**Hand-over after customer visit: ETD 49 ferrite core set**

The customer builds switch-mode chargers and bench supplies. They want a ferrite transformer core in size ETD 49, sold loose, to go round bobbins they already wind. They need 500,000 sets a year. This is a commodity part, so price matters a great deal.

**What it must fit**
- The bobbin, to IEC 61185: round bore at least 17.0 mm, flanges at most 35.7 mm across, length at most 35.0 mm. The winding stays inside the flanges.
- The customer's spring clips, made for a closed core 49.6 ±0.8 mm long along the coil axis and 48.7 ±0.4 mm wide. They wrap round the outside, carry their own catches and press with about 50 N.
- The bobbin's pin rails, which leave 18 mm for the core's depth at each end.

**What it must do**
- Carry at least 14 V per turn, sine, at 100 kHz and 200 mT peak.
- Give at least 3,000 nH per turn squared when closed dry.
- Lose no more than 15 W per set at 100 kHz, 200 mT and 100 °C. That is their test point; steady running is at about half that flux.
- Serve for chokes too, under the same part number if possible. They keep shims on the line.

**How it is handled**
Operators take core pieces straight from the tray, with no matching or sorting, and close the core by hand. Chipped edges were their main complaint about cores in general. The finished transformer is varnished and works indoors.

**Our side**
We are an ordinary soft-magnetics house: lapping and diamond grinding, coating, controlled-atmosphere kilns, extrusion, isostatic and dry presses, block machining and strip-core winding. Outside suppliers cover toolmaking, raw oxides, moulded plastics, metal stampings and packaging.

The designer's answer:

**What the bobbin and clips leave me**

The bobbin and the clips draw most of the outline. I have to place the ferrite between them so that no part of the flux path is starved, and make it a shape that is cheap to produce for 500,000 sets a year.

The voltage target sets the section. For a sine wave, volts per turn are 4.44 × frequency × flux density × area, so 14 V at 100 kHz and 200 mT needs 158 mm². The 17.0 mm bore can hold more than that, and a fuller leg means fewer turns for the customer. As-fired ceramic needs a tolerance of about ±0.4 mm on this diameter. I make the leg 16.3 mm: the largest is then 16.7 mm and still enters the bore. Its section is 209 mm², which gives 18.5 V per turn. The rest of the core should match 209 mm², because anything more is weight and anything less saturates first.

**Two equal halves, or a long E and a bar**

The core must open to take the bobbin. One way is an E with full-length legs, closed by a flat bar. With 36.4 mm legs on a 6.6 mm yoke, the E would stand 43 mm tall. That is a deep powder fill, hard to press to even density, and it needs a second tool for the bar. The flux still crosses two joints. Two identical halves are each 24.8 mm tall, come from one tool, and let the operator take any two from the tray. I choose the halves.

I also leave all three leg ends level. A shortened centre leg would suit one choke and spoil the part for transformers, whereas the customer's shims can set the gap for each choke.

**Sharing the length between yoke and window**

Half of 49.6 mm is 24.8 mm, to be split between yoke and window. The bobbin needs 17.5 mm in each half. A 17.7 mm window looks enough, but with both halves 0.4 mm short the pair offers 34.6 mm and the legs never meet. At 18.2 mm the worst pair still offers 35.6 mm.

That leaves a 6.6 mm yoke. Each arm must carry half the flux, 104.5 mm², so it has to be at least 15.8 mm deep. I make the core 16.3 mm deep, the same as the leg. The two arms together come to about 211 mm² after the side relief described below, and the pin rails still have room.

**Outer legs that follow the coil**

The flange is 35.7 mm across and the width is 48.7 mm. Plain slab legs, with flat inner faces 37 mm apart, would be 5.85 mm thick and total 191 mm², 9% short of the centre leg. Hollowing the legs to a 37.0 mm circle keeps the 5.85 mm at the middle and lets them thicken to about 7.7 mm toward the edges, before rounding. Together they reach 210 mm². A 38 mm circle would give the coil more air but drop them to 193 mm², so 37.0 mm it is. If firing takes 2% off, the circle is still 36.3 mm.

**Material and the joint**

Inductance separates the ferrites. The flux path is about 114 mm: two 36.4 mm legs, two 10.35 mm window crossings and four corners of roughly 5 mm. A nickel-zinc grade with a permeability of 800 would give only about 1,600 nH, even with well-ground joints. A manganese-zinc power grade at 2,300, with 0.02 mm of total residual gap, gives μ0 × 209 mm² ÷ (114 mm/2,300 + 0.02 mm), or about 3,800 nH.

The same sum shows why the leg ends need grinding. The 3,000 nH target allows only 0.038 mm of gap round the whole path. Fired faces might leave 0.2 mm, and the result would be near 1,050 nH. So the three ends of each half are ground in one plane, within 0.01 mm. Nothing else is ground: inside the core, the bobbin's play absorbs the fired spread.

**Making it pressable**

At a million halves a year, cutting from block wastes material and wheel time. Dry pressing and firing suit the volume. Pressing across the depth would form the round leg between two hollow punches that meet in knife edges. Pressing along the legs gives a true cylinder and straight walls without draft, with a lower punch for each leg.

With about 15% shrinkage the die is 57.3 mm wide for the 48.7 mm part. The pressed area is about 1,100 mm², so 140 MPa needs some 154 kN, a modest press.

One awkward spot comes from making the leg as wide as the core is deep. The leg's bore in the die would touch the straight side wall at a tangent, and the tool between them would thin to nothing. I therefore curve the yoke's sides inward, starting 1.2 mm from the back and reaching 0.5 mm at the window floor. The bore now crosses the side at about 20°. The centre leg runs on down through this relief and fades out in a point on each side. A 0.4 mm round finishes the relief at the floor.

**Edges and roots**

Chipping is the customer's complaint and ferrite is brittle. The long edges of the outer legs get a 0.5 mm radius, and the rim of the back a 0.3 mm chamfer formed by the upper punch. Burnishing after firing takes off the pressing flash.

The clips load the roots. In the worst case all 50 N lands on the middle of the back while the centre leg stands a hair clear. Each outer leg then carries 25 N at 13.3 mm from the edge of the centre leg, or about 330 N·mm. On a yoke 15.3 mm deep at the floor and 6.6 mm thick that is 3 MPa, with the tension on the window side, just where the leg roots are. A sharp corner there would multiply it, so all three legs get a 0.3 mm blend.

The blend must not foul the bobbin. At the floor the centre leg grows to 16.9 mm, under the 17.0 mm bore, and the hollow closes to 36.4 mm, over the 35.7 mm flange. With the fattest leg the bobbin rides up the blend by about 0.04 mm when centred, and by 0.3 mm at most when off-centre, which the spare length covers.

The back stays flat and plain. The half stands on it in the kiln and under the grinding wheel, and the clips need no groove. I leave about 0.4 mm on the leg ends for grinding.

**From kiln to closed core**

The order is press, fire, burnish, grind the ends, wash, gauge, measure inductance and pack two halves to a set. There are no bought parts in the set. The customer winds the bobbin, wipes the ground faces, pushes a half in from each end until the legs meet, or meet the shims of a choke, and clips it shut.

**Check against the brief**

- Bobbin: met. Bore, flange and length all fit at the limits above.
- Closed length 49.6 ±0.8 mm: met, since grinding sets it.
- Width 48.7 ±0.4 mm: nominal met, spread missed. Firing can stray by 1 to 2%, and 1% is already 0.49 mm. This stays open: before release, either the kiln must be shown to hold 0.8%, with strays gauged out, or the flanks must be ground, which would add passes to every half. The customer can also be asked whether the clips take a wider spread.
- Depth within 18 mm: met, 16.7 mm at most.
- Clip force of 50 N: to be tested. The yoke sees about 3 MPa, before the local rise at the leg roots.
- 14 V per turn: met, 18.5 V nominal. The smallest leg, 15.9 mm, lets the halves sit up to 1.1 mm out of line in a 17.0 mm bore. The outer legs then overlap by about 175 mm², still 15.5 V, provided the clips hold the halves square to each other, since a round leg does not stop them turning. A wider bore lets them stray further, and 14 V allows about 1.6 mm, so I need the bobbin's largest bore from the customer.
- 3,000 nH: to be tested; estimate 3,800 nH. Powder with permeability 25% low would bring it close to the limit.
- 15 W loss: to be tested. A power grade held to 0.52 W/cm³ over 209 mm² × 114 mm gives 12.4 W.
- Chokes under the same part number: met for shims up to 0.8 mm thick on a pair of nominal length, which is all that the clips leave.
- Any two pieces pair: met by identical halves with level ends.
- Chipping: to be tested in packing and handling. The rims of the ground leg ends have no chamfer and are the likeliest place. If they chip, their edges must be broken by a light brushing after grinding.
- Varnish and indoor use: fired ferrite does not rust, so indoor air is met without a coating. Whether the varnish strains the core as it cures, and so cracks it or lowers its inductance, is to be tested with the customer's own varnish.
- Price: not costed. Powder, tools, press and kiln time, grinding and rejects have to be worked out for 500,000 sets a year before we quote.

The set weighs about 123 g. Besides the spread in width, two weak spots remain. At perhaps 8 K per watt, 12.4 W would heat the core by about 100 K, so 200 mT is a test point and not a running point. The ferrite also conducts slightly, so the bobbin and tape must provide all the insulation distances.

design.py (build123d, millimetres) builds the pieces and their assembly, and ends with product, the parts list, where each made piece names the folder of its shop programs. Its other words: bodies: what moves as one, the first standing still; joints: a tree, each at 0 in the pose drawn; after: joints that move first; holds_by: the pair that keeps a setting, or hand, or load; loose: taken away before the rest moves; order: each copy with the way it comes from, and how far; show: about six seconds of the product at work; yearly: how many are made in a year; spec: the ratings, loads, sizes and flows of such a product; turn: leaves its place by turning; tools: tool points with their payload.

FILE: design.py
"""ETD49 ferrite core pair: two identical, ungapped halves of MnZn power ferrite, sold loose."""

from build123d import *


WIDTH = 48.7  # A
HEIGHT = 24.8  # B, from the back to the ground leg ends; all three are level, with no air gap
DEPTH = 16.3  # C
WINDOW_HEIGHT = 18.2  # D, twice this takes the bobbin's length
WINDOW_D = 37.0  # E, the hollow of the outer legs clears the bobbin's flanges
CENTRE_LEG_D = 16.3  # F, enters the bobbin's 17.0 bore
YOKE = HEIGHT - WINDOW_HEIGHT

# Forms that the pressing die leaves
LEG_EDGE_R = 0.5  # long edges of the outer legs
RELIEF_START = 1.2  # from the back to where the yoke's sides begin to curve in
RELIEF_DEPTH = 0.5  # how far they have come in at the window floor
FLOOR_EDGE_R = 0.4  # between the relief and the window floor
ROOT_R = 0.3  # blend at the foot of all three legs, against cracks; the window stays over its least 36.1 across
BACK_CHAMFER = 0.3  # round the rim of the back, against chipping

SPACING = 9.6
UPRIGHT_X = -WIDTH / 2 - SPACING - HEIGHT

# To close the pair, a hand lifts the upright half, turns it legs down and sets it on the other
LIFT = 40
TURN_X = HEIGHT + (UPRIGHT_X - WIDTH / 2) / 2  # a quarter turn about this point brings leg onto leg
TURN_Z = TURN_X + WIDTH / 2


def make_core_half(height=HEIGHT):
    """One half with its back on z = 0 and its legs along +z, the axis of pressing."""
    with BuildPart() as half:
        # Outer legs, hollowed to one circle round the coil
        with BuildSketch() as legs:
            Rectangle(WIDTH, DEPTH)
            Circle(WINDOW_D / 2, mode=Mode.SUBTRACT)
            fillet(legs.vertices(), LEG_EDGE_R)
        extrude(amount=height)

        # Yoke, its sides relieved toward the window floor
        with BuildSketch(Plane.YZ) as yoke:
            with BuildLine():
                back = Polyline((0, 0), (DEPTH / 2, 0), (DEPTH / 2, RELIEF_START))
                side = TangentArc(back @ 1, (DEPTH / 2 - RELIEF_DEPTH, YOKE), tangent=(0, 1))
                Line(side @ 1, (0, YOKE))
                mirror(about=Plane.YZ)  # the rear side is like the front
            make_face()
            floor = yoke.vertices().group_by(Axis.Y)[-1].sort_by(Axis.X)
            fillet([floor.first, floor.last], FLOOR_EDGE_R)
        extrude(amount=WIDTH / 2 - LEG_EDGE_R, both=True)

        # Roots of the outer legs, alike in all four quarters: the blend crosses the window floor and runs out down the relief
        split(bisect_by=Plane.YZ, keep=Keep.BOTTOM)
        split(bisect_by=Plane.XZ, keep=Keep.TOP)
        window_floor = half.faces().filter_by(Plane.XY).sort_by(Axis.Z)[1]
        fillet(window_floor.edges().filter_by(GeomType.CIRCLE), ROOT_R)
        mirror(about=Plane.XZ)
        mirror(about=Plane.YZ)

        # Centre leg, which runs out to a point in the relief on each side
        with BuildSketch(Plane.XY.offset(RELIEF_START)):
            Circle(CENTRE_LEG_D / 2)
        extrude(amount=height - RELIEF_START)
        centre_leg = half.faces().filter_by(GeomType.CYLINDER).sort_by(SortBy.AREA).last
        fillet(centre_leg.edges().filter_by(lambda edge: edge.center().Z < YOKE + ROOT_R), ROOT_R)

        # Rim of the back
        chamfer(half.faces().sort_by(Axis.Z).first.edges(), BACK_CHAMFER)
    return half.part


if __name__ == "__main__":
    core_half = make_core_half()
    assembly = Compound(children=[
        Location((0, 0, 0)) * core_half,  # Core half-1
        Location((UPRIGHT_X, 0, WIDTH / 2), (0, 90, 0)) * core_half,  # Core half-2
    ])

product = {
    "name": "ETD49 ferrite core pair",
    "yearly": 500000,
    "pieces": {"Core half": {"folder": "core_half", "material": "ceramic ferrite MnZn", "finish": "dark grey ceramic"}},
    "bodies": {"lower half": ["Core half-1"], "upper half": ["Core half-2"]},
    # The halves have no joint: a hand moves them freely, and a bobbin and clips, sold separately, align and hold them.
    "joints": [{
        "name": "close", "type": "turn-slide", "on": "lower half", "moves": "upper half", "loose": True, "holds_by": "hand",
        "at": [TURN_X, 0, TURN_Z], "axis": [0, 0, 1], "about": [0, 1, 0],
        "range": {"slide": [0, LIFT], "turn": [0, 90]}, "after": {"close.slide": LIFT},
    }],
    "order": [
        {"put": ["Core half-1"]},
        {"put": ["Core half-2"], "from": [0, 0, 1], "travel": LIFT},
    ],
    "show": [
        {"move": {"close.slide": LIFT}, "seconds": 1.5},
        {"move": {"close.turn": 90}, "seconds": 2},
        {"move": {"close.slide": 0}, "seconds": 2.5},
    ],
    "spec": {
        "size": [WIDTH + SPACING + HEIGHT, DEPTH, WIDTH],  # side by side; closed, the pair is 48.7 x 16.3 x 49.6
        "grams": 123,  # the pair, at 4.8 g/cm3
        "hz": 100000,
        "watts_lost": 12.4,
        "mates": [["Core half-1", "ETD core 49"], ["Core half-2", "ETD core 49"]],
        "swap": {"pull": [-1, 0, 0], "grip": "Core half-2", "live": False, "tools": False},  # out of a bobbin along its legs, once unclipped
    },
}
